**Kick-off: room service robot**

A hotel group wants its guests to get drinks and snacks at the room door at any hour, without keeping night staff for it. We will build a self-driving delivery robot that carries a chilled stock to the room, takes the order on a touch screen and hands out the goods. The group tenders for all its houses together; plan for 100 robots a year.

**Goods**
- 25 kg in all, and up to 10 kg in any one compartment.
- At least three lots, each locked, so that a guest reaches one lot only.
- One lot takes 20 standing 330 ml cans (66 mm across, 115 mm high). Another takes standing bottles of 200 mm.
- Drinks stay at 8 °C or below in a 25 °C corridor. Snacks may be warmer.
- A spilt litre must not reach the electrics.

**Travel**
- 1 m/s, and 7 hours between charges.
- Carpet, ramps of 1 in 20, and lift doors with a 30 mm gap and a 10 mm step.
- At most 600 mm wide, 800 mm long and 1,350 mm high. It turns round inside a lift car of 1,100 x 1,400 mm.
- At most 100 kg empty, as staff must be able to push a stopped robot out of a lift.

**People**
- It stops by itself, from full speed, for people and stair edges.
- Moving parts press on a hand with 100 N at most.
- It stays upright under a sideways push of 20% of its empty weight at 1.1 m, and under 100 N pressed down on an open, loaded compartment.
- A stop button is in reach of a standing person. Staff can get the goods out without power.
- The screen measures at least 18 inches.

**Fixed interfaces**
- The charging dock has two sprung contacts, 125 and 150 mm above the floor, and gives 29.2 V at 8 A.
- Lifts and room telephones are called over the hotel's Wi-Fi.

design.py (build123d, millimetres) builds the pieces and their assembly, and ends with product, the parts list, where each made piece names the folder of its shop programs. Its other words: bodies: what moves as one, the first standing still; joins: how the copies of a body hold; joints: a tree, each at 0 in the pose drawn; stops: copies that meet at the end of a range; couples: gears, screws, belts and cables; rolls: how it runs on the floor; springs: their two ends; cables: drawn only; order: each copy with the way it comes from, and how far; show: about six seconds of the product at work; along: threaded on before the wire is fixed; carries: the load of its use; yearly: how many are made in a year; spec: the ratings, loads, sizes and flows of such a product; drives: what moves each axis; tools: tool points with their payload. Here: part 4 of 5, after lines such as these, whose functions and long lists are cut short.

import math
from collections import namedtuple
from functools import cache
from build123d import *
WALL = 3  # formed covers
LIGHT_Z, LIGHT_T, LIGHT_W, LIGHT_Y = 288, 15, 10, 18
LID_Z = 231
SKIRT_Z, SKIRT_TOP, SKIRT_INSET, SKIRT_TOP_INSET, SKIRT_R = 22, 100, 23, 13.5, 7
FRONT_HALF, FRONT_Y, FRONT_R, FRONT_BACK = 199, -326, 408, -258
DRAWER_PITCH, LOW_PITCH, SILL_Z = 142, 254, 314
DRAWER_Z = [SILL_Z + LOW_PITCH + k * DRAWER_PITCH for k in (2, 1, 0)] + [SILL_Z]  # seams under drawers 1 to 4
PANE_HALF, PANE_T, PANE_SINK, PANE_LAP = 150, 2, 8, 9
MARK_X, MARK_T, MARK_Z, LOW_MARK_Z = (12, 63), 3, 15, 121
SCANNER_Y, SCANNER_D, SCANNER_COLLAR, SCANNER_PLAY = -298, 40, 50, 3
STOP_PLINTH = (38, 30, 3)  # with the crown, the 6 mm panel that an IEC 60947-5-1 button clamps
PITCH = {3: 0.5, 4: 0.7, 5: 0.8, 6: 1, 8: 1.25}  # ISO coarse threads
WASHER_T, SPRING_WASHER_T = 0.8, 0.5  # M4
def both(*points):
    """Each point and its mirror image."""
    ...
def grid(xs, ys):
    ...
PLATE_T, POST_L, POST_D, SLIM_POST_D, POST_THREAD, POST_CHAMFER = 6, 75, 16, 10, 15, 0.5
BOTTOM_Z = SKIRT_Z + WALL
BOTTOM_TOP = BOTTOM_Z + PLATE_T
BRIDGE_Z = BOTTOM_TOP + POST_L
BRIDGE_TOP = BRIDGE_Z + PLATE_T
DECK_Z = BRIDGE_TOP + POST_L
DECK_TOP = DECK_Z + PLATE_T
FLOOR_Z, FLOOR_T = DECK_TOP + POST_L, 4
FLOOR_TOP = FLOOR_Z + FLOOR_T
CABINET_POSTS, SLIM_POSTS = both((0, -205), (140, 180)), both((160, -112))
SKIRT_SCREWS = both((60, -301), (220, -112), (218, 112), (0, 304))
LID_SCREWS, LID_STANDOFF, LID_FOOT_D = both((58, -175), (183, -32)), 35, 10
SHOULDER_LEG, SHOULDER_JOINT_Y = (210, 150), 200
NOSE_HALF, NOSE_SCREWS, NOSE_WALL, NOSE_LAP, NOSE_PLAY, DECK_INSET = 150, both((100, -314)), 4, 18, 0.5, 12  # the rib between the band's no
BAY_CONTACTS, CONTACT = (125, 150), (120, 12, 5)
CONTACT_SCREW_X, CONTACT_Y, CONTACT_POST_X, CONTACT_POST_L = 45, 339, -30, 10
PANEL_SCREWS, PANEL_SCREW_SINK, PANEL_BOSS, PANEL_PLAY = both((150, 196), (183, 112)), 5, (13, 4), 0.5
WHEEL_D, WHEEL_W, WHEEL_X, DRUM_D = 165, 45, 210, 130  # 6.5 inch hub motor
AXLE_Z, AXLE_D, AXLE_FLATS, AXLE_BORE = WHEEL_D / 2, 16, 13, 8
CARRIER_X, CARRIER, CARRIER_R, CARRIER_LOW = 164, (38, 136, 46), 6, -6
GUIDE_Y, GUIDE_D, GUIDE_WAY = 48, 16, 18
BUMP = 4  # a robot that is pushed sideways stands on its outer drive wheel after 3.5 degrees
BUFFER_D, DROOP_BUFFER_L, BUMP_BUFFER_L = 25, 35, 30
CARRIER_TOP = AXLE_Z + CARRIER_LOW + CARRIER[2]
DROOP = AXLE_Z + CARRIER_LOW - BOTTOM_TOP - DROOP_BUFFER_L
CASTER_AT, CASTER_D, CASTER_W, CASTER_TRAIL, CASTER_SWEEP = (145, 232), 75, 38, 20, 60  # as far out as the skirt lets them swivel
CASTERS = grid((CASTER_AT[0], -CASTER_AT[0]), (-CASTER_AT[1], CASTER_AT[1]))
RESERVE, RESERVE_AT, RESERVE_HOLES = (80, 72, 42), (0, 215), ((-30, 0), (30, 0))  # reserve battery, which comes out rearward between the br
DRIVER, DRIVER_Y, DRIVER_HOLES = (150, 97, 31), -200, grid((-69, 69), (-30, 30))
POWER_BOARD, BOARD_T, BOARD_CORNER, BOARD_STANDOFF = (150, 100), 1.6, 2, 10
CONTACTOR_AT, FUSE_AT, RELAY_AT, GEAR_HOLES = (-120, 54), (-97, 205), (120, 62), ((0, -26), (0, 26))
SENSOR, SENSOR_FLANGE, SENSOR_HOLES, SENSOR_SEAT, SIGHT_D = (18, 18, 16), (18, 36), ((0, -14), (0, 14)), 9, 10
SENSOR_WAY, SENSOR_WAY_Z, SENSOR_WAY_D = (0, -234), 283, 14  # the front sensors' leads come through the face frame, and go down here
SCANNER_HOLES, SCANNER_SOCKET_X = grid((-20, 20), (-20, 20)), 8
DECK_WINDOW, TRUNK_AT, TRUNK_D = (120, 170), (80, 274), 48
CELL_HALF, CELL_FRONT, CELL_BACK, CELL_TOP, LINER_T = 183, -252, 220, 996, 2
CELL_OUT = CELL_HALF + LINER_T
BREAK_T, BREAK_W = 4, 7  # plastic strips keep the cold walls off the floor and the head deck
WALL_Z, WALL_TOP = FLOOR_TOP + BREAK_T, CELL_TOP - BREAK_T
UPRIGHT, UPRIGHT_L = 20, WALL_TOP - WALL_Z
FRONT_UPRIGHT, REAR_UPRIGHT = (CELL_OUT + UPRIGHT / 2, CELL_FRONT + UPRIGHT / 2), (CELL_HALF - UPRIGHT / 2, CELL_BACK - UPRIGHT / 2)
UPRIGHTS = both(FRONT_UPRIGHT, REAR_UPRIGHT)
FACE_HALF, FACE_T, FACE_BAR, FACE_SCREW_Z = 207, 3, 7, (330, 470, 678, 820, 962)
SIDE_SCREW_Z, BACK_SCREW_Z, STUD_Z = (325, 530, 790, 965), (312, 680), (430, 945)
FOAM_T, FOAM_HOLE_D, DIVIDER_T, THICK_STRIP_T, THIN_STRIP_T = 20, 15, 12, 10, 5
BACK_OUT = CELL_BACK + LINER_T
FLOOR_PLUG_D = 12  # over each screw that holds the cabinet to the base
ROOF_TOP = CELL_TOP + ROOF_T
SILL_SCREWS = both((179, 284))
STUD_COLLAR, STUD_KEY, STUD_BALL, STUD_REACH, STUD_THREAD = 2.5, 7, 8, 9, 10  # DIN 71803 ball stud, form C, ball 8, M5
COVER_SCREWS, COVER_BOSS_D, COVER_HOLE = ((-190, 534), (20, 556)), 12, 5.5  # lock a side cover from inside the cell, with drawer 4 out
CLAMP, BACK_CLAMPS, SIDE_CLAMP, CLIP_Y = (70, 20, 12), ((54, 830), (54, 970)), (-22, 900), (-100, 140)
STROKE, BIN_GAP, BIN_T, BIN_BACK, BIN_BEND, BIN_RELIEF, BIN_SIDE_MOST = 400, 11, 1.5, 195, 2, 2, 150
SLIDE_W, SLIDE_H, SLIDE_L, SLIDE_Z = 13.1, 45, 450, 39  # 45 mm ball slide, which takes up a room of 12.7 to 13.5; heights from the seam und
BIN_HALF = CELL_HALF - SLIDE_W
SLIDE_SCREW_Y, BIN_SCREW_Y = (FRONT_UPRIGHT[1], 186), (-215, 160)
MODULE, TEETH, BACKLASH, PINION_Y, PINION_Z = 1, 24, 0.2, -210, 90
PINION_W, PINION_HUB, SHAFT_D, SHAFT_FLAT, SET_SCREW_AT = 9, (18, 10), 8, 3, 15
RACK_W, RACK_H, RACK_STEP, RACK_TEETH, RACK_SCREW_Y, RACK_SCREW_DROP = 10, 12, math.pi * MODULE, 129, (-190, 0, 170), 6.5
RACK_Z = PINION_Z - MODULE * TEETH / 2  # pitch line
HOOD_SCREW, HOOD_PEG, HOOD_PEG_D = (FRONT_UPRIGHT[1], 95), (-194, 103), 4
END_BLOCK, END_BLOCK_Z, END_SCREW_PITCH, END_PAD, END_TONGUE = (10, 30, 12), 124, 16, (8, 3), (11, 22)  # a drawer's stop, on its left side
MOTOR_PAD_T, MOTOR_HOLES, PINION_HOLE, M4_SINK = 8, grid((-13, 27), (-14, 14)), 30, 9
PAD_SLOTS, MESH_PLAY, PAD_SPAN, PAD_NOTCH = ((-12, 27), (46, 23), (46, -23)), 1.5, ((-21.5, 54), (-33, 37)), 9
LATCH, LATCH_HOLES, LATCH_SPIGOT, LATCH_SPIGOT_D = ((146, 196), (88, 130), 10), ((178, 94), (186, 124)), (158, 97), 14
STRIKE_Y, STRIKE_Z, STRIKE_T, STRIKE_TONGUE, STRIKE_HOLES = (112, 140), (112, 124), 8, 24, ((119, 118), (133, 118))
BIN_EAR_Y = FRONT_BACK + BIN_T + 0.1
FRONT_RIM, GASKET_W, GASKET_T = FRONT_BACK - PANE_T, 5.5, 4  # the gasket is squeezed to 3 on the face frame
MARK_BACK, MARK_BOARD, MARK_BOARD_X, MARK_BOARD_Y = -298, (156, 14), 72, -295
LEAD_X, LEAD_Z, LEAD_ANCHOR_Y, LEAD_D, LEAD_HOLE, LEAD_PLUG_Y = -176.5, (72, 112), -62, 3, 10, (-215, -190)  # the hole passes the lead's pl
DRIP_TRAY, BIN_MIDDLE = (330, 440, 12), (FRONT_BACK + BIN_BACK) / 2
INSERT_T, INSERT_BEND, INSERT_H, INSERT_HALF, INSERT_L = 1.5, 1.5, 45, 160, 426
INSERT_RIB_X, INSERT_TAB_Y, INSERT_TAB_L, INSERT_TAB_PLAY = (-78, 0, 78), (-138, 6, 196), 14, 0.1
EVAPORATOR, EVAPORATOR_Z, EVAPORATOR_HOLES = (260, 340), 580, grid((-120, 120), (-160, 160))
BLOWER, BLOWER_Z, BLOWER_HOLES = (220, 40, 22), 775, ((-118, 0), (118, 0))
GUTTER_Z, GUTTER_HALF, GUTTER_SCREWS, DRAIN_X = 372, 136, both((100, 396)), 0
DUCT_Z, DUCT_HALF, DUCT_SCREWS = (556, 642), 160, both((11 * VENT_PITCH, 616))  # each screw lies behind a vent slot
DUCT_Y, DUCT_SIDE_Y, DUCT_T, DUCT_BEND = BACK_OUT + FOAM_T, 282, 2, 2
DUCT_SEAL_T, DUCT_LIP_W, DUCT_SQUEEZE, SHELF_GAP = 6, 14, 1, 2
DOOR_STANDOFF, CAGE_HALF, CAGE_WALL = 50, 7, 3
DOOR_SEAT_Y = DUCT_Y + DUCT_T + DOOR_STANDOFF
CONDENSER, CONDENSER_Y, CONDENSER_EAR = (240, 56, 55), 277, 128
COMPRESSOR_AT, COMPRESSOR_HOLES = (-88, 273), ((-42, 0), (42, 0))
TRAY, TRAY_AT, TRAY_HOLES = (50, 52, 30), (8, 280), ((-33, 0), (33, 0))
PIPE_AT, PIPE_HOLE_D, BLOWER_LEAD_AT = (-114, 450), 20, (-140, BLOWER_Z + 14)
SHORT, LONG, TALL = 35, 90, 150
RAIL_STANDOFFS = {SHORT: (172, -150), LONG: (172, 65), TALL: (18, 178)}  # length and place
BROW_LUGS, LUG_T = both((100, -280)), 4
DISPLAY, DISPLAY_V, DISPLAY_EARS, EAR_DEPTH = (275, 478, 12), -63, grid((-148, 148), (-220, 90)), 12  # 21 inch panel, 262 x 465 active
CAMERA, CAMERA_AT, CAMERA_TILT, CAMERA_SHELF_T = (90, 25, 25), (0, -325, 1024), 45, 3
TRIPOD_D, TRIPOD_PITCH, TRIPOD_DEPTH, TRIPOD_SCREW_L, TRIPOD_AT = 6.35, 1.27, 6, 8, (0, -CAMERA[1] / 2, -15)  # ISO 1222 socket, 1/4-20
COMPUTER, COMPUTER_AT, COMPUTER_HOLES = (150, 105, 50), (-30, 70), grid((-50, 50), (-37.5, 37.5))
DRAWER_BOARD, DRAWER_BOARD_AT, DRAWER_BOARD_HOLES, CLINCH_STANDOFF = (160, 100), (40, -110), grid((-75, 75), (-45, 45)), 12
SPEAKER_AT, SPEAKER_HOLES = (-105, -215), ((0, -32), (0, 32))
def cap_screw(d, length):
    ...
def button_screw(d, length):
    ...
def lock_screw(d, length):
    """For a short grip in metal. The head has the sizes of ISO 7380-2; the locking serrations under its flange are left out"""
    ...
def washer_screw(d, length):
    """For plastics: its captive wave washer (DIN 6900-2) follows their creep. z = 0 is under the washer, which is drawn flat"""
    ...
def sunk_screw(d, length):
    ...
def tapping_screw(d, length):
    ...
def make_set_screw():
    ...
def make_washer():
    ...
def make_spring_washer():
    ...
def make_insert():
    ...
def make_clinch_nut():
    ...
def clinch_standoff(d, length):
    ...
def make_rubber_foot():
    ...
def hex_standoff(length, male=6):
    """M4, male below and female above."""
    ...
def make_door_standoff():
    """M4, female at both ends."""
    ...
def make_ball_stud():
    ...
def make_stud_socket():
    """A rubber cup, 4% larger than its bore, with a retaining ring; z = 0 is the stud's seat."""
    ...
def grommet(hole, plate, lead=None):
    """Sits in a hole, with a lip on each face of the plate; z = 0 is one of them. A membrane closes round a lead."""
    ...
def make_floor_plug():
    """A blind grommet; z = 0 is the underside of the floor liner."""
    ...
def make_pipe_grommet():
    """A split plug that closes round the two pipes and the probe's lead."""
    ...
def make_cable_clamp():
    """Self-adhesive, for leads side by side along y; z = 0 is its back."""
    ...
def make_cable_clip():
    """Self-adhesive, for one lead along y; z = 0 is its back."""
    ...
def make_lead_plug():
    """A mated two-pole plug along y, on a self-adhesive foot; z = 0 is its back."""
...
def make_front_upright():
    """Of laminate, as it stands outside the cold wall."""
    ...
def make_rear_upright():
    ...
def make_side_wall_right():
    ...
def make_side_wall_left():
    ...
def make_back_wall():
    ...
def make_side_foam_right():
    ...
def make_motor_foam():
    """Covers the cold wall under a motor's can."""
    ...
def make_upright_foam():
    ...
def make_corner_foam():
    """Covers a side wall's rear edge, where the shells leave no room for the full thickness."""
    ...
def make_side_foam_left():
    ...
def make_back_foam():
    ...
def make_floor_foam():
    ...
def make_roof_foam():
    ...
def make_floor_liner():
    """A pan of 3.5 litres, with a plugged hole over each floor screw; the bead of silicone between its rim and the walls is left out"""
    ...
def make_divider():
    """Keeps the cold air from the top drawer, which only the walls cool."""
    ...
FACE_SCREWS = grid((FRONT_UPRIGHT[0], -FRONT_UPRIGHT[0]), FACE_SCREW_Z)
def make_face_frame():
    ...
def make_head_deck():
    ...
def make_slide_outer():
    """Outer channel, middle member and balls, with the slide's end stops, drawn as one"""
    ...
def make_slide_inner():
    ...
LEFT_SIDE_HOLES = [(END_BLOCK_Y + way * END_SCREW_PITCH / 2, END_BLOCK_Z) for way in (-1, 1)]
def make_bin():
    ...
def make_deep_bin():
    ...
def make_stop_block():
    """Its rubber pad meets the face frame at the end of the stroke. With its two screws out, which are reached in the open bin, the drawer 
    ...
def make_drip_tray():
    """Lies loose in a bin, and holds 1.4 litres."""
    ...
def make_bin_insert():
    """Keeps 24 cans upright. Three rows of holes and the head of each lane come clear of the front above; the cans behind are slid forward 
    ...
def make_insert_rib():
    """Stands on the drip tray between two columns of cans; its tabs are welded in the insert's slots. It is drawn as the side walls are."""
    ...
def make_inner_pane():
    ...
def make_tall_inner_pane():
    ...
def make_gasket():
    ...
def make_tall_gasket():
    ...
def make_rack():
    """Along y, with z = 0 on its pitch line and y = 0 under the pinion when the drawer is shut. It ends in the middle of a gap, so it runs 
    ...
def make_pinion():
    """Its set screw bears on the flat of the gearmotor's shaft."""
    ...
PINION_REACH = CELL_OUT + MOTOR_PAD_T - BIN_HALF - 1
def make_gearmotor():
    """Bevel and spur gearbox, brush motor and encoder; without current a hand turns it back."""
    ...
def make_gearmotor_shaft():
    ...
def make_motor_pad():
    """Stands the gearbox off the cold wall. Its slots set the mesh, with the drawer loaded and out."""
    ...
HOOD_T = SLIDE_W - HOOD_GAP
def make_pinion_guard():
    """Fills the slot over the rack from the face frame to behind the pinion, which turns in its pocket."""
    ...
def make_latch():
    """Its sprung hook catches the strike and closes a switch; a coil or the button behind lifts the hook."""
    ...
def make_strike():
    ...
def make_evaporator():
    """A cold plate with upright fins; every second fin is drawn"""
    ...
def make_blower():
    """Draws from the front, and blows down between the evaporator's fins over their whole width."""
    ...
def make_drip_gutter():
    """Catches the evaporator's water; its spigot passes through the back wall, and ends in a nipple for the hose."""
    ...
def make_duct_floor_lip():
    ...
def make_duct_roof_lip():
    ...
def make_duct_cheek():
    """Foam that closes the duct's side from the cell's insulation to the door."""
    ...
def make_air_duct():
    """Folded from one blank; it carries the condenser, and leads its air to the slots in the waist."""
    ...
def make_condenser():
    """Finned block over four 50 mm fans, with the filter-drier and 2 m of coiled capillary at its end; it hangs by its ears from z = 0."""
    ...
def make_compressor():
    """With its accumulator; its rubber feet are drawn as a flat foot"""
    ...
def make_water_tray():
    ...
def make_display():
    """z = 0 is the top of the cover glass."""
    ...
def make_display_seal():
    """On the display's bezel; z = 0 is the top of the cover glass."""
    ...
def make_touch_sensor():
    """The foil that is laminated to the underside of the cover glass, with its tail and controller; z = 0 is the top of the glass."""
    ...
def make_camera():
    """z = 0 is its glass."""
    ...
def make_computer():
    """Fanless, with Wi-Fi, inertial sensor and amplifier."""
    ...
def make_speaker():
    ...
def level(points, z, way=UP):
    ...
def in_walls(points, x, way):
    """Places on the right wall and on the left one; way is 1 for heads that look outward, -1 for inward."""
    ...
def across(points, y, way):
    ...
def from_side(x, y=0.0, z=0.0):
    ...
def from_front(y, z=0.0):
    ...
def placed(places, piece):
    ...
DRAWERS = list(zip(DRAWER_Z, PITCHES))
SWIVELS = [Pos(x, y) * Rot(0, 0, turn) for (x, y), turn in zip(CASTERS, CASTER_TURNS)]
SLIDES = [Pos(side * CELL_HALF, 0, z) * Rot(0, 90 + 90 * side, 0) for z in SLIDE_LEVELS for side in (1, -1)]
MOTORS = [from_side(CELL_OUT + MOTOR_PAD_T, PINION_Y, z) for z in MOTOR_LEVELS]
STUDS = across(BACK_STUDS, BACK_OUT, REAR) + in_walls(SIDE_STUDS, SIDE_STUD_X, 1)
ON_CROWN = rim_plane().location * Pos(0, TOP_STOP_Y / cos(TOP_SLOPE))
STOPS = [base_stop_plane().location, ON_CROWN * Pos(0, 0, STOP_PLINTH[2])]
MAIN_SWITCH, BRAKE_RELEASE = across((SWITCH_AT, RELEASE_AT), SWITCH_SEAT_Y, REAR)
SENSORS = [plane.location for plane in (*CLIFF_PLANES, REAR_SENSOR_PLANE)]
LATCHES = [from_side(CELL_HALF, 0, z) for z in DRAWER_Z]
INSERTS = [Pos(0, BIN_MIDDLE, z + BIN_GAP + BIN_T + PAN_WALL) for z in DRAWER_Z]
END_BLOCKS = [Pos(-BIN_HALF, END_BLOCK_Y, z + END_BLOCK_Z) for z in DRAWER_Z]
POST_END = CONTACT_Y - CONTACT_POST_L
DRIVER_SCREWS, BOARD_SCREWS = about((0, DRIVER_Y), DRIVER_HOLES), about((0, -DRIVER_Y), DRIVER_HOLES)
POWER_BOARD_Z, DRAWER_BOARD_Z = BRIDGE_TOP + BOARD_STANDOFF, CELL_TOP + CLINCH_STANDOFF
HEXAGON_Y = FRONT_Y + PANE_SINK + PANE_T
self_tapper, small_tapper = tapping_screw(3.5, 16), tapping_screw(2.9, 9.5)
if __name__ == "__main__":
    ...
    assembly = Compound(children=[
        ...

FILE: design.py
        Pos(*RESERVE_AT, BOTTOM_TOP) * make_reserve_battery(),  # Reserve battery-1
        *placed(level(RESERVE_SCREWS, BOTTOM_Z, DOWN), button_screw(4, 12)),  # Reserve battery screw
        Pos(*CONTACTOR_AT, BOTTOM_TOP) * make_contactor(),  # Contactor-1
        Pos(*FUSE_AT, BRIDGE_TOP) * make_main_fuse(),  # Main fuse-1
        Pos(*RELAY_AT, BOTTOM_TOP) * make_safety_relay(),  # Safety relay-1
        Pos(*RELAY_AT, BOTTOM_TOP) * make_din_rail(),  # DIN rail-1
        *placed(level(DIN_RAIL_SCREWS, BOTTOM_TOP + 1), lock_screw(4, 6)),  # DIN rail screw

        *placed(level(CONTACTOR_SCREWS, BOTTOM_TOP + 3) + level(FUSE_SCREWS, BRIDGE_TOP + 3), lock_screw(4, 8)),  # Switchgear screw
        *placed(SENSORS[:4], make_range_sensor()),  # Cliff sensor
        SENSORS[4] * make_range_sensor(),  # Rear sensor-1
        *placed([at * screw for at in SENSORS for screw in level(SENSOR_HOLES, 3)], small_tapper),  # Cliff sensor screw
        Pos(0, DRIVER_Y, BRIDGE_TOP) * make_wheel_driver(),  # Wheel driver-1
        *placed(level(DRIVER_SCREWS, BRIDGE_TOP + 3), lock_screw(4, 8)),  # Driver screw
        *placed(level(BOARD_SCREWS, BRIDGE_TOP), hex_standoff(BOARD_STANDOFF)),  # Board standoff
        Pos(0, -DRIVER_Y, POWER_BOARD_Z) * make_power_board(),  # Power board-1
        *placed(level(BOARD_SCREWS, POWER_BOARD_Z + BOARD_T), cap_screw(4, 8)),  # Power board screw
        Pos(0, SCANNER_Y, DECK_Z - PLATE_T) * make_scanner_bracket(),  # Scanner bracket-1
        Pos(0, SCANNER_Y, DECK_Z) * make_scanner(),  # Laser scanner-1
        *placed(level(about((0, SCANNER_Y), SCANNER_HOLES), DECK_Z - PLATE_T, DOWN), cap_screw(3, 12)),  # Scanner screw
        *placed(level(BRACKET_SCREWS, DECK_Z - PLATE_T, DOWN), cap_screw(4, 12)),  # Bracket screw
        *placed(level(LID_SCREWS, DECK_TOP), hex_standoff(LID_STANDOFF)),  # Lid standoff

        make_skirt(),  # Skirt-1
        *placed(level(SKIRT_SCREWS, SKIRT_Z, DOWN), washer_screw(5, 10)),  # Skirt screw
        make_base_band(),  # Base band-1
        make_base_lid(),  # Base lid-1
        make_nose_rib(),  # Nose rib-1
        *placed(level(NOSE_SCREWS, DECK_TOP, DOWN), make_insert()),  # Nose insert
        *placed(level(NOSE_SCREWS, DECK_Z, DOWN), cap_screw(4, 12)),  # Nose screw
        make_slot_wall(),  # Slot wall-1
        make_shoulder_right(),  # Right shoulder-1
        make_shoulder_left(),  # Left shoulder-1
        make_shoulder_rear(),  # Rear shoulder-1
        *placed(level(LID_SCREWS, LID_Z + 3), washer_screw(4, 12)),  # Lid screw
        *placed(level(both(SHOULDER_LEG), DECK_TOP + 4), washer_screw(4, 12)),  # Shoulder screw
        make_panel_lintel(),  # Panel lintel-1
        make_right_panel_jamb(),  # Right panel jamb-1
        make_left_panel_jamb(),  # Left panel jamb-1
        *placed([at * Pos(0, 0, -PANEL_BOSS[1]) for at in PANEL_SEATS], make_insert()),  # Panel insert
        make_rear_panel(),  # Rear panel-1
        *placed(PANEL_SEATS, button_screw(4, 12)),  # Panel screw
        *placed([from_front(CONTACT_Y + CONTACT[2], z) for z in BAY_CONTACTS], make_charging_contact()),  # Charging contact
        *placed(across(CONTACT_SCREWS, CONTACT_Y - WALL, FRONT), washer_screw(4, 8)),  # Contact screw
        *placed(across(CONTACT_POSTS, CONTACT_Y, FRONT), hex_standoff(CONTACT_POST_L, CONTACT[2])),  # Contact post
        *placed(across(CONTACT_POSTS, POST_END, FRONT), make_spring_washer()),  # Terminal washer
        *placed(across(CONTACT_POSTS, POST_END - SPRING_WASHER_T, FRONT), button_screw(4, 6)),  # Terminal screw
        MAIN_SWITCH * make_main_switch(),  # Main switch-1
        BRAKE_RELEASE * make_brake_release(),  # Brake release-1
        ON_CROWN * make_stop_plinth(),  # Stop plinth-1
        *placed(STOPS, make_stop_button()),  # Stop button
        *placed(STOPS, make_stop_collar()),  # Stop collar
        *placed([at * Pos(0, 0, -WALL - more - 6) for at, more in zip((*STOPS, MAIN_SWITCH, BRAKE_RELEASE), (0, STOP_PLINTH[2], 0, 0))], make_ring_nut()),  # Ring nut
        Pos(0, 0, LIGHT_Z) * make_light_band(),  # Light band-1
        Pos(0, 0, LIGHT_Z + 2) * make_light_strip(),  # Light strip-1

        Pos(0, 0, FLOOR_Z) * make_cabinet_floor(),  # Cabinet floor-1
        *placed([at for z in (FLOOR_TOP, WALL_TOP) for at in (Pos(0, 0, z), Pos(0, 0, z + BREAK_T) * Rot(0, 180, 0))], make_thermal_break()),  # Thermal break
        *placed([Pos(*at, WALL_Z) for at in both(FRONT_UPRIGHT)], make_front_upright()),  # Front upright
        *placed([Pos(*at, WALL_Z) for at in both(REAR_UPRIGHT)], make_rear_upright()),  # Rear upright
        *placed(level(UPRIGHTS, FLOOR_Z, DOWN) + level(UPRIGHTS, ROOF_TOP), button_screw(6, 20)),  # Upright screw
        Pos(0, 0, FLOOR_TOP) * make_floor_foam(),  # Floor foam-1
        Pos(0, 0, FLOOR_TOP + FOAM_T) * make_floor_liner(),  # Floor liner-1
        *placed(level(CABINET_POSTS + SLIM_POSTS, FLOOR_TOP + FOAM_T), make_floor_plug()),  # Floor plug
        from_side(CELL_HALF) * make_side_wall_right(),  # Right wall-1
        from_side(-CELL_OUT) * make_side_wall_left(),  # Left wall-1
        from_front(BACK_OUT) * make_back_wall(),  # Back wall-1
        *placed(in_walls(grid(REAR_UPRIGHT[1:], SIDE_SCREW_Z), CELL_OUT, 1) + across(BACK_SCREWS, BACK_OUT, REAR), lock_screw(5, 12)),  # Wall screw
        *placed(STUDS, make_ball_stud()),  # Ball stud
        *placed(STUDS, make_stud_socket()),  # Stud socket
        *placed(in_walls(grid(SLIDE_SCREW_Y[1:], SLIDE_LEVELS), CELL_OUT, 1), make_clinch_nut()),  # Slide nut
        *placed(in_walls(SIDE_STUDS, CELL_HALF, 1), clinch_standoff(5, STUD_THREAD)),  # Stud standoff
        from_side(CELL_OUT) * make_side_foam_right(),  # Right foam-1
        from_side(-CELL_OUT - FOAM_T) * make_side_foam_left(),  # Left foam-1
        from_front(BACK_OUT + FOAM_T) * make_back_foam(),  # Back foam-1
        *placed([from_side(CELL_OUT + UPRIGHT), from_side(-CELL_OUT - UPRIGHT - THIN_STRIP_T)], make_upright_foam()),  # Upright foam
        *placed([from_side(CELL_OUT), from_side(-CELL_OUT - THICK_STRIP_T)], make_corner_foam()),  # Corner foam
        *placed([at * Pos(0, 0, -MOTOR_PAD_T) for at in MOTORS], make_motor_foam()),  # Motor foam
        Pos(0, 0, CELL_TOP - THICK_STRIP_T) * make_roof_foam(),  # Roof foam-1
        Pos(0, 0, DRAWER_Z[0] - DIVIDER_T / 2) * make_divider(),  # Divider-1
        from_front(CELL_FRONT) * make_face_frame(),  # Face frame-1
        *placed(across(FACE_SCREWS, CELL_FRONT - FACE_T, FRONT), sunk_screw(4, 12)),  # Face screw
        make_sill(),  # Sill-1
        *placed(across(SILL_SCREWS, CELL_FRONT, REAR), self_tapper),  # Sill screw

        *placed(SLIDES, make_slide_outer()),  # Slide outer
        *placed(SLIDES, make_slide_inner()),  # Slide inner
        *placed([at * facing((1.5, SLIDE_SCREW_Y[0], 0), RIGHT) for at in SLIDES], lock_screw(4, 12)),  # Front slide screw
        *placed([at * facing((1.5, SLIDE_SCREW_Y[1], 0), RIGHT) for at in SLIDES], lock_screw(4, 8)),  # Rear slide screw
        *placed([at * Pos(0, 0, -MOTOR_PAD_T) for at in MOTORS], make_motor_pad()),  # Motor pad
        *placed(MOTORS, make_gearmotor()),  # Gearmotor
        *placed(MOTORS, make_gearmotor_shaft()),  # Gearmotor shaft
        *placed([at * screw for at in MOTORS for screw in level(MOTOR_HOLES, -MOTOR_PAD_T, DOWN)], sunk_screw(4, 16)),  # Motor screw
        *placed(in_walls(PAD_NUTS, CELL_HALF, -1)[:len(PAD_NUTS)], make_clinch_nut()),  # Motor pad nut
        *placed([at * screw for at in MOTORS for screw in level(PAD_SLOTS, 0)], make_washer()),  # Motor pad washer
        *placed([at * screw for at in MOTORS for screw in level(PAD_SLOTS, WASHER_T)], cap_screw(4, 12)),  # Motor pad screw
        *placed([at * Pos(0, 0, -PINION_REACH) for at in MOTORS], make_pinion()),  # Pinion
        *placed([at * facing((0, SHAFT_FLAT + 6, SET_SCREW_AT - PINION_REACH), REAR) for at in MOTORS], make_set_screw()),  # Pinion screw
        *placed(LATCHES, make_pinion_guard()),  # Pinion guard
        *placed([at * facing((*HOOD_SCREW, -HOOD_T), DOWN) for at in LATCHES], sunk_screw(4, 25)),  # Guard screw
        *placed(LATCHES, make_latch()),  # Drawer latch
        *placed([at * screw for at in LATCHES for screw in level(LATCH_HOLES, LINER_T)], lock_screw(4, 8)),  # Latch screw
        *placed(LATCHES, make_strike()),  # Strike
        *placed([at * screw for at in LATCHES for screw in level(STRIKE_HOLES, -SLIDE_W - BIN_T, DOWN)], lock_screw(4, 8)),  # Strike screw
        *placed([Pos(0, 0, z) for z in DRAWER_Z[:3]], make_bin()),  # Bin
        Pos(0, 0, SILL_Z) * make_deep_bin(),  # Deep bin-1
        *placed([at * facing((SLIDE_W + BIN_T, y, 0), RIGHT) for at in SLIDES for y in BIN_SCREW_Y], lock_screw(4, 6)),  # Bin screw
        *placed([Pos(BIN_HALF, PINION_Y, z + RACK_Z) for z in DRAWER_Z], make_rack()),  # Rack
        *placed([facing((BIN_HALF - BIN_T, y, z + RACK_Z - RACK_SCREW_DROP), LEFT) for z in DRAWER_Z for y in RACK_SCREW_Y], lock_screw(4, 10)),  # Rack screw
        *placed([Pos(0, BIN_MIDDLE, z + BIN_GAP + BIN_T) for z in DRAWER_Z], make_drip_tray()),  # Drip tray
        *placed(INSERTS, make_bin_insert()),  # Bin insert
        *placed([at * from_side(x - INSERT_T / 2) for at in INSERTS for x in INSERT_RIB_X], make_insert_rib()),  # Insert rib
        *placed(END_BLOCKS, make_stop_block()),  # Stop block
        *placed([at * facing((-END_BLOCK[0] / 2 - 1, -END_BLOCK[1] / 2, 0), REAR) for at in END_BLOCKS], make_rubber_foot()),  # Stop pad
        *placed([facing((BIN_T - BIN_HALF, y, seam + z), RIGHT) for seam in DRAWER_Z for y, z in LEFT_SIDE_HOLES], lock_screw(4, 10)),  # Stop block screw
        *placed([from_front(FRONT_BACK, z) for z in DRAWER_Z[:3]], make_inner_pane()),  # Inner pane
        from_front(FRONT_BACK, SILL_Z) * make_tall_inner_pane(),  # Tall inner pane-1
        *placed([Pos(0, 0, z) for z in DRAWER_Z[:3]], make_drawer_front()),  # Drawer front
        Pos(0, 0, SILL_Z) * make_tall_drawer_front(),  # Tall drawer front-1
        *placed([Pos(0, 0, z) * at for z, pitch in DRAWERS for at in across(front_screws(pitch)[:2], FRONT_BACK + BIN_T, REAR) + across(front_screws(pitch)[2:], BIN_EAR_Y + BIN_T, REAR)], self_tapper),  # Drawer front screw
        *placed([Pos(0, 0, z) for z in DRAWER_Z[:3]], make_window()),  # Window
        Pos(0, 0, SILL_Z) * make_tall_window(),  # Tall window-1
        *placed([from_front(FRONT_BACK + GASKET_T, z) for z in DRAWER_Z[:3]], make_gasket()),  # Gasket
        from_front(FRONT_BACK + GASKET_T, SILL_Z) * make_tall_gasket(),  # Tall gasket-1
        *placed([Pos(0, 0, z + mark_z(pitch)) * Rot(0, turn, 0) * Pos(0, 0, -MARK_T / 2) for z, pitch in DRAWERS for turn in (0, 180)], make_light_mark()),  # Light mark
        from_front(HEXAGON_Y, SILL_Z + LOW_MARK_Z) * make_light_hexagon(),  # Light hexagon-1
        *placed([from_front(MARK_BOARD_Y + BOARD_T, z + mark_z(pitch)) for z, pitch in DRAWERS], make_mark_board()),  # Mark board
        *placed([at for z, pitch in DRAWERS for at in across(both((MARK_BOARD_X, z + mark_z(pitch))), MARK_BOARD_Y + BOARD_T, REAR)], small_tapper),  # Mark board screw

        from_front(CELL_BACK, EVAPORATOR_Z) * make_evaporator(),  # Evaporator-1
        from_front(CELL_BACK, BLOWER_Z) * make_blower(),  # Blower-1
        make_drip_gutter(),  # Drip gutter-1
        *placed(across(COOLER_SCREWS[:6], CELL_BACK - 8, FRONT), self_tapper),  # Cooler screw
        *placed(across(GUTTER_SCREWS, CELL_BACK - 3, FRONT), tapping_screw(3.5, 9.5)),  # Gutter screw
        make_air_duct(),  # Air duct-1
        *placed(across(DUCT_SCREWS, DUCT_Y, FRONT), hex_standoff(FOAM_T)),  # Duct standoff
        *placed(across(DUCT_SCREWS, DUCT_Y + DUCT_T, REAR), make_door_standoff()),  # Door standoff
        *placed([from_side(DUCT_HALF), from_side(-DUCT_HALF - DUCT_SEAL_T)], make_duct_cheek()),  # Duct cheek
        Pos(0, 0, DUCT_Z[0] + DUCT_T) * make_duct_floor_lip(),  # Duct floor lip-1
        Pos(0, 0, DUCT_Z[1] - DUCT_T - DUCT_SEAL_T) * make_duct_roof_lip(),  # Duct roof lip-1
        *placed(across(DUCT_SCREWS, CELL_BACK, FRONT), lock_screw(4, 8)),  # Duct screw
        Pos(0, CONDENSER_Y, DUCT_Z[0]) * make_condenser(),  # Condenser-1
        *placed(level(both((CONDENSER_EAR, CONDENSER_Y)), DUCT_Z[0] - 2, DOWN), tapping_screw(3.5, 9.5)),  # Condenser screw
        Pos(*COMPRESSOR_AT, FLOOR_TOP) * make_compressor(),  # Compressor-1
        Pos(*TRAY_AT, FLOOR_TOP) * make_water_tray(),  # Water tray-1
        *placed(level(about(COMPRESSOR_AT, COMPRESSOR_HOLES) + about(TRAY_AT, TRAY_HOLES), FLOOR_TOP + 3), washer_screw(4, 8)),  # Machine bay screw

        facing((*SENSOR_WAY, DECK_Z), UP) * grommet(SENSOR_WAY_D, PLATE_T),  # Deck grommet-1
        facing((*SENSOR_WAY, FLOOR_Z), UP) * grommet(SENSOR_WAY_D, FLOOR_T),  # Floor grommet-1
        facing((SENSOR_WAY[0], CELL_FRONT, SENSOR_WAY_Z), FRONT) * grommet(SENSOR_WAY_D, FACE_T),  # Face grommet-1
        facing((*TRUNK_AT, FLOOR_Z), UP) * grommet(TRUNK_D, FLOOR_T),  # Trunk grommet-1
        *placed(in_walls(LEAD_ANCHORS, CELL_HALF, 1)[4:] + across([BLOWER_LEAD_AT], CELL_BACK, REAR), grommet(LEAD_HOLE, LINER_T, LEAD_D)),  # Wall grommet
        *placed(across([(LEAD_X, z + LEAD_Z[0]) for z in DRAWER_Z], FRONT_BACK, FRONT), grommet(LEAD_HOLE, PANE_T, LEAD_D)),  # Pane grommet
        from_front(BACK_OUT) * Pos(*PIPE_AT) * make_pipe_grommet(),  # Pipe grommet-1
        *placed([Plane((x, DUCT_Y, z), RIGHT, REAR).location for x, z in BACK_CLAMPS] + [Plane((x, *SIDE_CLAMP), REAR, (x, 0, 0)).location for x, in both((CELL_OUT + FOAM_T,))], make_cable_clamp()),  # Cable clamp
        *placed([Plane((-BIN_HALF, y, z + LEAD_Z[0]), UP, LEFT).location for z in DRAWER_Z for y in CLIP_Y], make_cable_clip()),  # Cable clip
        *placed([Plane((-BIN_HALF, 0, z + LEAD_Z[0]), UP, LEFT).location for z in DRAWER_Z], make_lead_plug()),  # Lead plug

        Pos(0, 0, CELL_TOP) * make_head_deck(),  # Head deck-1
        Pos(*COMPUTER_AT, ROOF_TOP) * make_computer(),  # Computer-1
        *placed(level(about(COMPUTER_AT, COMPUTER_HOLES), CELL_TOP, DOWN), button_screw(4, 10)),  # Computer screw
        *placed(level(about(DRAWER_BOARD_AT, DRAWER_BOARD_HOLES), CELL_TOP), clinch_standoff(3, CLINCH_STANDOFF)),  # Clinch standoff
        Pos(*DRAWER_BOARD_AT, DRAWER_BOARD_Z) * make_drawer_board(),  # Drawer board-1
        *placed(level(about(DRAWER_BOARD_AT, DRAWER_BOARD_HOLES), DRAWER_BOARD_Z + BOARD_T), cap_screw(3, 6)),  # Drawer board screw
        Pos(*SPEAKER_AT, ROOF_TOP) * make_speaker(),  # Loudspeaker-1
        *placed(level(about(SPEAKER_AT, SPEAKER_HOLES), ROOF_TOP + 3), cap_screw(3, 6)),  # Loudspeaker screw
        *placed(level(both(RAIL_STANDOFFS[SHORT]), ROOF_TOP), hex_standoff(SHORT)),  # Short head standoff
        *placed(level(both(RAIL_STANDOFFS[LONG]), ROOF_TOP), hex_standoff(LONG)),  # Long head standoff
        *placed(level(both(RAIL_STANDOFFS[TALL]), ROOF_TOP), hex_standoff(TALL)),  # Rear head standoff
        glass_plane().location * make_head_rail_right(),  # Right head rail-1
        glass_plane().location * make_head_rail_left(),  # Left head rail-1
        glass_plane().location * make_head_rail_rear(),  # Rear head rail-1
        make_brow(),  # Brow-1
        *placed([at for length, lug in RAIL_STANDOFFS.items() for at in level(both(lug), ROOF_TOP + length + LUG_T)] + level(BROW_LUGS, ROOF_TOP + LUG_T), washer_screw(4, 8)),  # Head screw

        rim_plane().offset(-WALL).location * make_crown(),  # Crown-1
        camera_plane().location * make_camera(),  # Depth camera-1
        camera_plane().location * facing(TRIPOD_AT, FRONT) * Pos(0, 0, CAMERA_SHELF_T) * button_screw(TRIPOD_D, TRIPOD_SCREW_L),  # Camera screw-1
        glass_plane().location * make_display(),  # Display-1
        *placed([glass_plane().location * at for at in level(DISPLAY_EARS, 1.5 - EAR_DEPTH)], small_tapper),  # Display screw
        glass_plane().location * make_display_seal(),  # Display seal-1
        glass_plane().location * make_cover_glass(),  # Cover glass-1
        glass_plane().location * make_touch_sensor(),  # Touch sensor-1

        make_upper_shell_right(),  # Right upper shell-1
        make_upper_shell_left(),  # Left upper shell-1
        make_lower_shell_right(),  # Right lower shell-1
        make_lower_shell_left(),  # Left lower shell-1
        ON_WAIST * make_waist_strip_right(),  # Right waist strip-1
        ON_WAIST * make_waist_strip_left(),  # Left waist strip-1
        *placed(in_walls(COVER_SCREWS, CELL_OUT, -1), make_insert()),  # Cover insert
        *placed(in_walls(COVER_SCREWS, CELL_HALF, -1), make_washer()),  # Cover washer
        *placed(in_walls(COVER_SCREWS, CELL_HALF - WASHER_T, -1), button_screw(4, 10)),  # Cover screw
        make_lower_front_pad_right(),  # Right lower front pad-1
        make_upper_front_pad_right(),  # Right upper front pad-1
        make_lower_rear_pad_right(),  # Right lower rear pad-1
        make_upper_rear_pad_right(),  # Right upper rear pad-1
        make_lower_front_pad_left(),  # Left lower front pad-1
        make_upper_front_pad_left(),  # Left upper front pad-1
        make_lower_rear_pad_left(),  # Left lower rear pad-1
        make_upper_rear_pad_left(),  # Left upper rear pad-1
        make_rear_hatch(),  # Rear hatch-1
        make_rear_apron(),  # Rear apron-1
        ON_WAIST * make_vent_strip(),  # Vent strip-1
        *placed(across(DUCT_SCREWS, DOOR_SEAT_Y + CAGE_WALL, REAR), cap_screw(4, 12)),  # Door screw
        make_hatch_rib(),  # Hatch rib-1
        make_apron_rib(),  # Apron rib-1
    ])


# ---------------------------------------------------------------- the product
def n(name, first=1, last=None):
    """The names of a run of copies."""
    return [f"{name}-{k}" for k in range(first, (last or first) + 1)]


def nth(name, k, each=1):
    """The copies of the k-th set, counted from 0."""
    return n(name, k * each + 1, (k + 1) * each)


def of_drawer(k, low, tall):
    return f"{low}-{k + 1}" if k < 3 else f"{tall}-1"


def made(material, finish, *names):
    return {name: {"folder": name.lower().replace(" ", "_"), "material": material, "finish": finish} for name in names}


def standard(size, *names):
    return {name: {"bought": size} for name in names}


def unit(name, finish, grams, material=None, threads=()):
    return {"bought": name, "finish": finish, "grams": grams, **({"material": material} if material else {}), **({"threads": list(threads)} if threads else {})}


def thread(d, start, end, male=False, pitch=None):
    return {"male": male, "d": d, "pitch": pitch or PITCH[d], "from": list(start), "to": list(end)}


def steel_screws(name, shape, d, reach, names):
    return {one: unit(name, "zinc steel", round(shape.volume * STEEL_DENSITY, 1), "steel", [thread(d, (0, 0, 0), (0, 0, -reach), True)]) for one in names}


def lock_screws(d, length, *names):
    return steel_screws(f"serrated flange lock screw M{d}x{length}, hexagon socket", lock_screw(d, length), d, length, names)


def washer_screws(d, length, *names):
    return steel_screws(f"hexagon socket screw M{d}x{length} with captive spring washer", washer_screw(d, length), d, length - SPRING_WASHER_T, names)


STEEL_DENSITY = 0.00785  # g/mm3
WHITE, SILVER, GREY, BLACK, BLUE = "#f1f2f5 plastic", "#9a9ea9 paint", "#4d4f54 paint", "#1b1b1d plastic", "#14b4ff plastic"
SHEET, BAR = "aluminium 5052-H32", "aluminium 6061-T6"
HUB = "hub motor wheel 6.5 inch, brushless 24 V 200 W, with encoder and holding brake"
CASTER = "swivel caster 75 x 38 mm, offset 20, 50 kg, stem M12"
SLIDE = "telescopic ball slide 45 x 450, stainless, 45 kg a pair"
GEARMOTOR = "DC motor 24 V 15 W with right-angle gearbox, 100 rpm, 0.6 N m at 0.62 A, back-drivable, with encoder"
COOLER = "of a pre-charged R134a set with self-sealing couplings"
STOP = "emergency stop button 22 mm, three break contacts, 24 V"
TOUCH_GLASS = "toughened cover glass 3 mm, back-printed, cut to size, with laminated capacitive touch foil and USB controller"
PADS = [f"{hand} {height} {end} pad" for hand in ("Right", "Left") for end in ("front", "rear") for height in ("lower", "upper")]
PANEL_THREAD = [thread(22, (0, 0, 0), (0, 0, -18), True, 1.5)]
PANEL_FRAME = {"Panel lintel": n("Panel insert", 1, 2), "Right panel jamb": n("Panel insert", 3), "Left panel jamb": n("Panel insert", 4)}

PIECES = {
    **made("PC", WHITE, "Right upper shell", "Left upper shell", "Right lower shell", "Left lower shell", "Rear hatch", "Rear apron"),
    **made("PC", SILVER, "Base band", "Base lid"),
    **made("ABS", "#2c2c2e plastic", "Skirt"),
    **made("PA12", "#2c2c2e paint", "Rear panel", *PANEL_FRAME),
    **made("PA12", SILVER, "Slot wall", "Right shoulder", "Left shoulder", "Rear shoulder"),
    **made("ABS", GREY, "Drawer front", "Tall drawer front"),
    **made("PA12", GREY, "Sill", "Right waist strip", "Left waist strip"),
    **made("PA12", "#f1f2f5 paint", "Vent strip", "Drip gutter", "Water tray"),
    **made("PA12", "#35363a paint", "Brow", "Right head rail", "Left head rail", "Rear head rail"),
    **made("PA12", "white plastic", *PADS, "Hatch rib", "Apron rib", "Nose rib"),
    **made("PA12", "black plastic", "Pinion guard"),
    **made("PC", "#11151f plastic", "Window", "Tall window"),
    **made("PC", "clear", "Inner pane", "Tall inner pane"),
    **made("acrylic", BLUE, "Light band", "Light mark", "Light hexagon"),
    **made("acrylic", WHITE, "Crown", "Stop plinth"),
    **made(SHEET, "aluminium", "Bottom plate", "Caster bridge", "Base deck", "Cabinet floor", "Head deck", "Right wall", "Left wall", "Back wall", "Air duct", "Battery tray",
           "Scanner bracket"),
    **made(SHEET, "anodised aluminium", "Bin", "Deep bin", "Bin insert", "Insert rib"),
    **made("HIPS", "black plastic", "Drip tray", "Floor liner"),
    **made("stainless steel 304", "black paint", "Face frame"),
    **made(BAR, "aluminium", "Post", "Rear upright", "Wheel carrier", "Stop block"),
    **made("phenolic laminate", "brown plastic", "Front upright", "Motor pad"),
    **made("free-cutting steel 11SMnPb30", "blackened steel", "Slim post"),
    **made("mild steel S235", "zinc steel", "Axle cap", "Battery strap"),
    **made("brass C360", "brass", "Pinion"),
    **made("brass C260", "nickel", "Charging contact"),
    **made("acetal (POM)", "white plastic", "Rack", "Thermal break"),
    **made("spring steel", "steel", "Wheel spring"),
    **made("foam", "dark grey foam", "Right foam", "Left foam", "Back foam", "Floor foam", "Roof foam", "Corner foam", "Upright foam", "Motor foam", "Divider",
           "Duct cheek", "Duct floor lip", "Duct roof lip"),
    **made("FR4", "green", "Power board", "Drawer board", "Mark board"),
    "Hub stator": unit(HUB, "copper", 1100, "steel"),
    "Hub rotor": unit(HUB, "aluminium", 1100, "aluminium"),
    "Hub tyre": unit(HUB, "black rubber", 420, "rubber"),
    "Hub bearing inner": unit(HUB, "steel", 12, "steel"),
    "Hub bearing outer": unit(HUB, "steel", 28, "steel"),
    "Caster stem": unit(CASTER, "zinc steel", 110, "steel", [thread(12, (0, 0, BRIDGE_Z), (0, 0, BRIDGE_Z + 24), True, 1.75)]),
    "Caster fork": unit(CASTER, "blackened steel", 200, "steel"),
    "Caster wheel": unit(CASTER, "black rubber", 195, "polyurethane"),
    "Droop buffer": unit(f"rubber buffer sleeve {BUFFER_D} x {DROOP_BUFFER_L} for a rod of {GUIDE_D}", "black rubber", 12, "rubber"),
    "Bump buffer": unit(f"polyurethane bump sleeve {BUFFER_D} x {BUMP_BUFFER_L} for a rod of {GUIDE_D}, 90 Shore A", "black rubber", 11, "rubber"),
    "Guide post": unit(f"hardened linear shaft {GUIDE_D} h6 x {GUIDE_L}, both ends tapped M6", "chrome", 240, "hardened shaft steel",
                       [thread(6, (0, 0, 0), (0, 0, POST_THREAD)), thread(6, (0, 0, GUIDE_L), (0, 0, GUIDE_L - POST_THREAD))]),
    "Guide bush": unit("linear ball bushing LM16LUU", "steel", 145, "steel"),
    "Slide outer": unit(SLIDE, "stainless steel", 360, "stainless steel"),
    "Slide inner": unit(SLIDE, "stainless steel", 190, "stainless steel", [thread(4, (SLIDE_W, y, 0), (SLIDE_W - 4, y, 0)) for y in BIN_SCREW_Y]),
    "Gearmotor": unit(GEARMOTOR, "zinc steel", 340, "steel", [thread(4, (*at, 0), (*at, 9)) for at in MOTOR_HOLES]),
    "Gearmotor shaft": unit(GEARMOTOR, "steel", 25, "steel"),
    "Drawer latch": unit("electric cabinet latch 24 V 6 W, locked without current, with shut switch and release button", "zinc steel", 95, "steel", [thread(4, (*at, 0), (*at, -8)) for at in LATCH_HOLES]),
    "Strike": unit("strike of the electric cabinet latch", "zinc steel", 22, "steel", [thread(4, (*at, -SLIDE_W), (*at, STRIKE_T - SLIDE_W)) for at in STRIKE_HOLES]),
    "Gasket": unit("self-adhesive hollow EPDM door profile, joined to a frame 379 by 139", "black rubber", 12, "rubber EPDM"),
    "Tall gasket": unit("self-adhesive hollow EPDM door profile, joined to a frame 379 by 251", "black rubber", 15, "rubber EPDM"),
    "Lead plug": unit("two-pole inline plug and socket 24 V on a self-adhesive foot", BLACK, 3, "nylon"),
    "Display seal": unit("self-adhesive foam tape 5 x 2, laid as a frame", "dark grey foam", 2, "foam"),
    "Battery": unit("LiFePO4 battery pack 25.6 V 40 Ah with protection board, thermistor, CAN gauge, keyed socket and 10 A fuse in its charge socket", "#1f5fb0 plastic", 9800),
    "Battery plug": unit("keyed right-angle push-fit plug, two poles, 60 A", BLACK, 35, "nylon"),
    "Edge guard": unit("self-adhesive rubber angle 8 x 8 x 2, cut to 100", "black rubber", 3.5, "rubber"),
    "Floor plug": unit(f"blind rubber grommet for a hole of {FLOOR_PLUG_D}", "black rubber", 0.6, "rubber EPDM"),
    "Reserve battery": unit("LiFePO4 battery pack 25.6 V 1.5 Ah with protection board", "#1f5fb0 plastic", 420, None, [thread(4, (*at, 0), (*at, 9)) for at in RESERVE_HOLES]),
    "Main fuse": unit("fuse holder with 40 A fuse, 32 V", BLACK, 60),
    "Contactor": unit("DC contactor 24 V coil, 50 A, with mirror contact", BLACK, 220),
    "Safety relay": unit("two-channel safety relay 24 V with instant and delayed contacts, 22.5 mm, for a DIN rail", "#e8c21a plastic", 190),
    "DIN rail": unit("top hat rail EN 60715, 35 x 7.5, cut to 44", "zinc steel", 15, "steel"),
    "Battery pad": unit("self-adhesive sponge rubber tape 30 x 3, cut to 100", "dark grey foam", 1.2, "foam"),
    "Cable clamp": unit("self-adhesive flat cable clamp 70 mm", "white plastic", 8, "nylon"),
    "Cable clip": unit("self-adhesive cable clip 3 mm", "white plastic", 0.6, "nylon"),
    "Pipe grommet": unit("split rubber grommet for a hole of 20, pierced 10, 2 and 2", "black rubber", 1.6, "rubber"),
    "Main switch": unit("rotary isolator switch 22 mm, 32 V 40 A", BLACK, 45, None, PANEL_THREAD),
    "Brake release": unit("key switch 22 mm, 32 V 3 A, one make and one break contact, key removable only when off", BLACK, 45, None, PANEL_THREAD),
    "Stop button": unit(STOP, "#b5141c plastic", 40, None, PANEL_THREAD),
    "Stop collar": unit(STOP, "#f0c000 plastic", 3),
    "Ring nut": unit("ring nut M22x1.5", BLACK, 2, None, [thread(22, (0, 0, 0), (0, 0, 6), False, 1.5)]),
    "Wheel driver": unit("two-channel brushless servo driver 24 V (20 to 36) 2 x 15 A (30 A peak), CAN, with quick-stop inputs, regulated brake outputs and a release input", "black anodised aluminium", 420),
    "Laser scanner": unit("laser scanner 270 degrees 10 m with a protective field output, 24 V (10 to 30) 4 W", BLACK, 130, None, [thread(3, (*at, 0), (*at, 8)) for at in SCANNER_HOLES]),
    "Cliff sensor": unit("time-of-flight distance sensor 24 V (10 to 30), 1 m, 10 ms", BLACK, 12),
    "Rear sensor": unit("time-of-flight zone sensor 24 V (10 to 30), 60 degrees 2 m, with two switchable fields, receiver for the dock's beacon and RS-485", BLACK, 12),
    "Depth camera": unit("depth camera, USB 5 V 2 W", BLACK, 72, None, [thread(TRIPOD_D, TRIPOD_AT, Vector(TRIPOD_AT) + (0, TRIPOD_DEPTH, 0), False, TRIPOD_PITCH)]),
    "Camera screw": unit("button head screw 1/4-20 UNC, 5/16 inch long", "steel", 3, "steel", [thread(TRIPOD_D, (0, 0, 0), (0, 0, -TRIPOD_SCREW_L), True, TRIPOD_PITCH)]),
    "Computer": unit("fanless computer 24 V (9 to 36) 25 W with Wi-Fi, CAN, RS-485, signal port and inertial sensor", "black anodised aluminium", 1100, None, [thread(4, (*at, 0), (*at, 9)) for at in COMPUTER_HOLES]),
    "Display": unit("open-frame display 21 inch, 24 V (9 to 36) 18 W", "dark grey paint", 2300),
    "Cover glass": unit(TOUCH_GLASS, "#08080a plastic", 1520, "glass"),
    "Touch sensor": unit(TOUCH_GLASS, "#08080a plastic", 65, "PET"),
    "Loudspeaker": unit("boxed loudspeaker 50 mm, 4 ohm 3 W", BLACK, 60),
    "Light strip": unit("flexible LED strip, blue, 24 V 5 W", "white plastic", 25),
    "Compressor": unit(f"miniature rotary compressor 24 V (20 to 30) 60 W with its controller, regulated fan outputs and thermal cut-out, {COOLER}", "black paint", 950),
    "Condenser": unit(f"finned condenser with four fans 24 V 4 W, filter-drier and capillary, {COOLER}", "aluminium", 720),
    "Evaporator": unit(f"finned evaporator with temperature probe, {COOLER}", "aluminium", 850),
    "Blower": unit("slim cross-flow fan 24 V 4 W, 20 m3/h", BLACK, 130),
    "Ball stud": unit("ball stud DIN 71803, form C, ball 8 mm, M5", "zinc steel", 5, "steel", [thread(5, (0, 0, 0), (0, 0, -STUD_THREAD), True)]),
    "Stud socket": unit("rubber snap socket for a ball stud of 8, for a bore of 14", "black rubber", 2, "rubber"),
    **{name: unit(f"hexagon standoff M4 x {length}, male and female", "nickel", length // 3, "brass", [thread(4, (0, 0, 0), (0, 0, -6), True), thread(4, (0, 0, length), (0, 0, length - 8))])
       for name, length in (("Board standoff", BOARD_STANDOFF), ("Lid standoff", LID_STANDOFF), ("Duct standoff", FOAM_T), ("Short head standoff", SHORT), ("Long head standoff", LONG), ("Rear head standoff", TALL))},
    "Door standoff": unit(f"hexagon standoff M4 x {DOOR_STANDOFF}, female at both ends", "nickel", 15, "brass", [thread(4, (0, 0, 0), (0, 0, 12)), thread(4, (0, 0, DOOR_STANDOFF), (0, 0, DOOR_STANDOFF - 12))]),
    "Contact post": unit(f"brass terminal post M4 x {CONTACT_POST_L}, male and female", "nickel", 3, "brass", [thread(4, (0, 0, 0), (0, 0, -CONTACT[2]), True), thread(4, (0, 0, CONTACT_POST_L), (0, 0, CONTACT_POST_L - 8))]),
    **{f"{name} grommet": unit(f"split rubber grommet for a hole of {hole} in a plate of {plate}", "black rubber", grams, "rubber")
       for name, hole, plate, grams in (("Deck", SENSOR_WAY_D, PLATE_T, 0.8), ("Floor", SENSOR_WAY_D, FLOOR_T, 0.7), ("Face", SENSOR_WAY_D, FACE_T, 0.7), ("Trunk", TRUNK_D, FLOOR_T, 2.4),
                                        ("Wall", LEAD_HOLE, LINER_T, 0.6), ("Pane", LEAD_HOLE, PANE_T, 0.6))},
    # Screws that clamp less than their diameter of metal lock by their flange; those that clamp plastics have a spring washer. Both kinds go in dry.
    **lock_screws(6, 16, "Floor screw"),
    **lock_screws(5, 12, "Wall screw"),
    **lock_screws(4, 12, "Front slide screw"),
    **lock_screws(4, 10, "Rack screw", "Stop block screw"),
    **lock_screws(4, 8, "Switchgear screw", "Driver screw", "Rear slide screw", "Duct screw", "Latch screw", "Strike screw"),
    **lock_screws(4, 6, "Bin screw", "Strap screw", "DIN rail screw"),
    **washer_screws(5, 10, "Skirt screw"),
    **washer_screws(4, 12, "Lid screw", "Shoulder screw"),
    **washer_screws(4, 8, "Machine bay screw", "Head screw", "Contact screw"),
    **standard("ISO4762 M8x20", "Axle screw"),
    **standard("ISO4762 M6x16", "Bridge screw", "Deck screw"),
    **standard("ISO4762 M4x12", "Door screw", "Motor pad screw", "Bracket screw", "Nose screw"),
    **standard("ISO4762 M4x8", "Power board screw"),
    **standard("ISO4762 M3x12", "Scanner screw"),
    **standard("ISO4762 M3x6", "Drawer board screw", "Loudspeaker screw"),
    **standard("ISO7380 M6x20", "Upright screw"),
    **standard("ISO7380 M6x16", "Bottom screw"),
    **standard("ISO7380 M4x12", "Panel screw", "Reserve battery screw"),
    **standard("ISO7380 M4x10", "Computer screw", "Cover screw"),
    **standard("ISO7380 M4x6", "Terminal screw"),
    **standard("ISO10642 M5x10", "Battery tray screw"),
    **standard("ISO10642 M4x25", "Guard screw"),
    **standard("ISO10642 M4x16", "Motor screw"),
    **standard("ISO10642 M4x12", "Face screw"),
    **standard("ISO4026 M4x6", "Pinion screw"),
    **standard("TAPPING 3.5x16", "Cooler screw", "Sill screw", "Drawer front screw"),
    **standard("TAPPING 3.5x9.5", "Gutter screw", "Condenser screw"),
    **standard("TAPPING 2.9x9.5", "Mark board screw", "Display screw", "Cliff sensor screw"),
    **standard("ISO7040 M12", "Caster nut"),
    **standard("ISO7089 M4", "Motor pad washer", "Cover washer"),
    **standard("DIN137 M4", "Terminal washer"),
    **standard("INSERT M4x8", "Panel insert", "Cover insert", "Nose insert"),
    **standard("CLINCH M4", "Slide nut", "Motor pad nut"),
    **standard(f"STANDOFF M5x{STUD_THREAD}", "Stud standoff"),
    **standard("FOOT {}x{}".format(*END_PAD), "Stop pad"),
    **standard(f"STANDOFF M3x{CLINCH_STANDOFF}", "Clinch standoff"),
}

HANDS = ("right", "left")
BODIES, JOINTS, JOINS, DRIVES, COUPLES, STOP_LIST, SPRINGS = {"chassis": ["Bottom plate-1"]}, [], [], [], [], [], []


def join(how, one, *others):
    JOINS.extend([one, other, how] for other in others)


for k, (hand, side) in enumerate(zip(HANDS, (1, -1))):
    carrier, wheel, lift = f"{hand} carrier", f"{hand} wheel", f"{hand} suspension"
    BODIES[carrier] = nth("Wheel carrier", k) + nth("Axle cap", k) + nth("Axle screw", k, 4) + nth("Guide bush", k, 2) + nth("Hub stator", k) + nth("Hub bearing inner", k, 2)
    BODIES[wheel] = nth("Hub rotor", k) + nth("Hub tyre", k) + nth("Hub bearing outer", k, 2)
    # On a level floor the suspension stands at 0; it goes below that only over a dip or a lift's gap.
    JOINTS += [{"name": lift, "type": "slide", "on": "chassis", "moves": carrier, "at": [side * CARRIER_X, 0, AXLE_Z], "axis": UP, "range": [-DROOP, BUMP]},
               {"name": wheel, "type": "hinge", "on": carrier, "moves": wheel, "at": [side * WHEEL_X, 0, AXLE_Z], "axis": RIGHT}]
    DRIVES.append({"joint": wheel, "by": nth("Hub stator", k) + nth("Hub rotor", k), "rated": 7, "peak": 18, "speed": 700, "brake": True})
    STOP_LIST += [{"joint": lift, "at": BUMP, "between": [f"Guide bush-{2 * k + 1}", f"Bump buffer-{2 * k + 1}"]},
                  {"joint": lift, "at": -DROOP, "between": [f"Wheel carrier-{k + 1}", f"Droop buffer-{2 * k + 1}"]}]
    SPRINGS += [{"copy": copy, "from": [carrier, [*at, CARRIER_TOP]], "to": ["chassis", [*at, DECK_Z]]} for copy, at in zip(nth("Wheel spring", k, 2), GUIDE_POSTS[2 * k:])]
    join("glue", f"Wheel carrier-{k + 1}", *nth("Guide bush", k, 2))
    for guide, *buffers in zip(nth("Guide post", k, 2), nth("Droop buffer", k, 2), nth("Bump buffer", k, 2)):
        join("press", guide, *buffers)
    side_name = hand.capitalize()
    join("press", f"{side_name} wall-1", *nth("Slide nut", k, 4), *nth("Stud standoff", k, 4))
    join("glue", f"{side_name} foam-1", f"{side_name} wall-1", f"Cable clamp-{k + 3}")
    join("glue", f"Corner foam-{k + 1}", f"{side_name} wall-1")
    join("glue", f"Upright foam-{k + 1}", f"Front upright-{k + 1}")
    join("press", f"{side_name} waist strip-1", *nth("Cover insert", k, 2))
    for shell in (f"{side_name} upper", f"{side_name} lower"):
        join("glue", f"{shell} shell-1", f"{side_name} waist strip-1", f"{shell} front pad-1", f"{shell} rear pad-1")
    join("glue", f"{side_name} head rail-1", "Brow-1", "Rear head rail-1", "Crown-1", "Cover glass-1")
    join("glue", f"{side_name} shoulder-1", "Base band-1", "Light band-1")
    join("glue", f"{side_name} wall-1", "Divider-1")

for k, swivel in enumerate(SWIVELS):
    fork, wheel, axle = f"caster {k + 1} swivel", f"caster {k + 1} wheel", swivel * from_side(0, CASTER_TRAIL, CASTER_D / 2)
    BODIES[fork], BODIES[wheel] = nth("Caster fork", k), nth("Caster wheel", k)
    JOINTS += [{"name": fork, "type": "hinge", "on": "chassis", "moves": fork, "at": [*CASTERS[k], BRIDGE_Z - 10], "axis": UP},
               {"name": wheel, "type": "hinge", "on": fork, "moves": wheel, "at": list(axle.position), "axis": RIGHT}]

PINION_TURN = 360 / (math.pi * MODULE * TEETH)  # degrees for each millimetre of the drawer
DRAWER_PARTS = [{low: of_drawer(k, low, tall) for low, tall in (("Bin", "Deep bin"), ("Drawer front", "Tall drawer front"), ("Window", "Tall window"), ("Inner pane", "Tall inner pane"), ("Gasket", "Tall gasket"))} for k in range(4)]
for k, part in enumerate(DRAWER_PARTS):
    drawer, pinion = f"drawer {k + 1}", f"pinion {k + 1}"
    BODIES[drawer] = (list(part.values()) + nth("Slide inner", k, 2) + nth("Bin screw", k, 4) + nth("Rack", k) + nth("Rack screw", k, 3) + nth("Bin insert", k) + nth("Drawer front screw", k, 4)
                      + nth("Light mark", k, 2) + nth("Mark board", k) + nth("Mark board screw", k, 2) + nth("Pane grommet", k) + nth("Cable clip", k, 2) + nth("Lead plug", k)
                      + nth("Insert rib", k, 3) + nth("Stop block", k) + nth("Stop pad", k) + nth("Stop block screw", k, 2)
                      + nth("Strike", k) + nth("Strike screw", k, 2) + nth("Drip tray", k) + (n("Light hexagon") if k == 3 else []))
    BODIES[pinion] = nth("Pinion", k) + nth("Pinion screw", k) + nth("Gearmotor shaft", k)
    JOINTS += [{"name": drawer, "type": "slide", "on": "chassis", "moves": drawer, "at": [0, CELL_FRONT, SLIDE_LEVELS[k]], "axis": FRONT, "range": [0, STROKE]},
               {"name": pinion, "type": "hinge", "on": "chassis", "moves": pinion, "at": [CELL_OUT, PINION_Y, MOTOR_LEVELS[k]], "axis": LEFT}]
    COUPLES.append({"follows": pinion, "drive": drawer, "ratio": PINION_TURN, "between": nth("Pinion", k) + nth("Rack", k)})
    # The H-bridge's limit of 0.81 A gives the peak; when the board's shunt shows 50 N on the way in, the controller opens the drawer again.
    DRIVES.append({"joint": drawer, "by": nth("Gearmotor", k) + nth("Gearmotor shaft", k), "rated": 50, "peak": 70, "speed": 125})
    # The encoder ends the run just short of the stop, which takes an overrun or a guest's pull.
    STOP_LIST.append({"joint": drawer, "at": STROKE, "between": [f"Stop pad-{k + 1}", "Face frame-1"]})
    join("glue", f"Stop block-{k + 1}", f"Stop pad-{k + 1}")
    join("weld", f"Bin insert-{k + 1}", *nth("Insert rib", k, 3))
    join("glue", part["Drawer front"], part["Window"], *nth("Light mark", k, 2))
    join("glue", part["Inner pane"], part["Gasket"])
    join("glue", part["Bin"], *nth("Cable clip", k, 2), *nth("Lead plug", k))
    join("rests", f"Drip tray-{k + 1}", part["Bin"])
    join("rests", f"Bin insert-{k + 1}", f"Drip tray-{k + 1}")

# Strips, door ribs, lintel, shoulders, slot wall and crown are bedded in elastic MS polymer, as nylon grows 0.5 mm more than a cover over their length.
join("glue", "Tall drawer front-1", "Light hexagon-1")
join("glue", "Base band-1", "Base lid-1")
join("glue", "Nose rib-1", "Base band-1", "Base lid-1")
join("press", "Nose rib-1", *n("Nose insert", 1, 2))
join("glue", "Bottom plate-1", "Edge guard-1")
join("press", "Battery-1", "Battery plug-1")
join("glue", "Cover glass-1", "Touch sensor-1")
for name, inserts in PANEL_FRAME.items():
    join("glue", "Base band-1", f"{name}-1")
    join("press", f"{name}-1", *inserts)
join("press", "Right wall-1", *n("Motor pad nut", 1, 12))
join("glue", "Right wall-1", *n("Motor foam", 1, 4))
join("glue", "Head deck-1", "Roof foam-1")
join("glue", "Air duct-1", *n("Duct cheek", 1, 2), "Duct floor lip-1", "Duct roof lip-1")
join("glue", "Display-1", "Display seal-1")
join("glue", "Base lid-1", "Slot wall-1")
join("glue", "Light band-1", "Light strip-1")
join("rests", "Floor foam-1", "Cabinet floor-1")
join("rests", "Floor liner-1", "Floor foam-1")
join("glue", "Back foam-1", "Back wall-1", *n("Cable clamp", 1, 2))
join("glue", "Battery-1", *n("Battery pad", 1, 8))
join("snap", "Safety relay-1", "DIN rail-1")
join("glue", "Brow-1", "Cover glass-1")  # the glass lies all round on stretch-release tape, and comes off for the display
join("glue", "Rear head rail-1", "Crown-1", "Cover glass-1")
join("glue", "Rear shoulder-1", "Base band-1", "Light band-1")
join("glue", "Rear hatch-1", "Vent strip-1", "Hatch rib-1")
join("glue", "Rear apron-1", "Vent strip-1", "Apron rib-1")
join("press", "Apron rib-1", *n("Stud socket", 1, 2))
join("press", "Hatch rib-1", *n("Stud socket", 3, 4))
for k, pad in enumerate(PADS, 5):
    join("press", f"{pad}-1", f"Stud socket-{k}")
for k in range(len(STUDS)):
    join("snap", *nth("Stud socket", k), *nth("Ball stud", k))
join("press", "Head deck-1", *n("Clinch standoff", 1, 4))


def put(copies, way=None, travel=30):
    copies = [copies] if isinstance(copies, str) else copies
    return {"put": copies, **({"from": list(way), "travel": travel} if way else {})}


def group(name, *steps):
    return {"group": name, "steps": list(steps)}
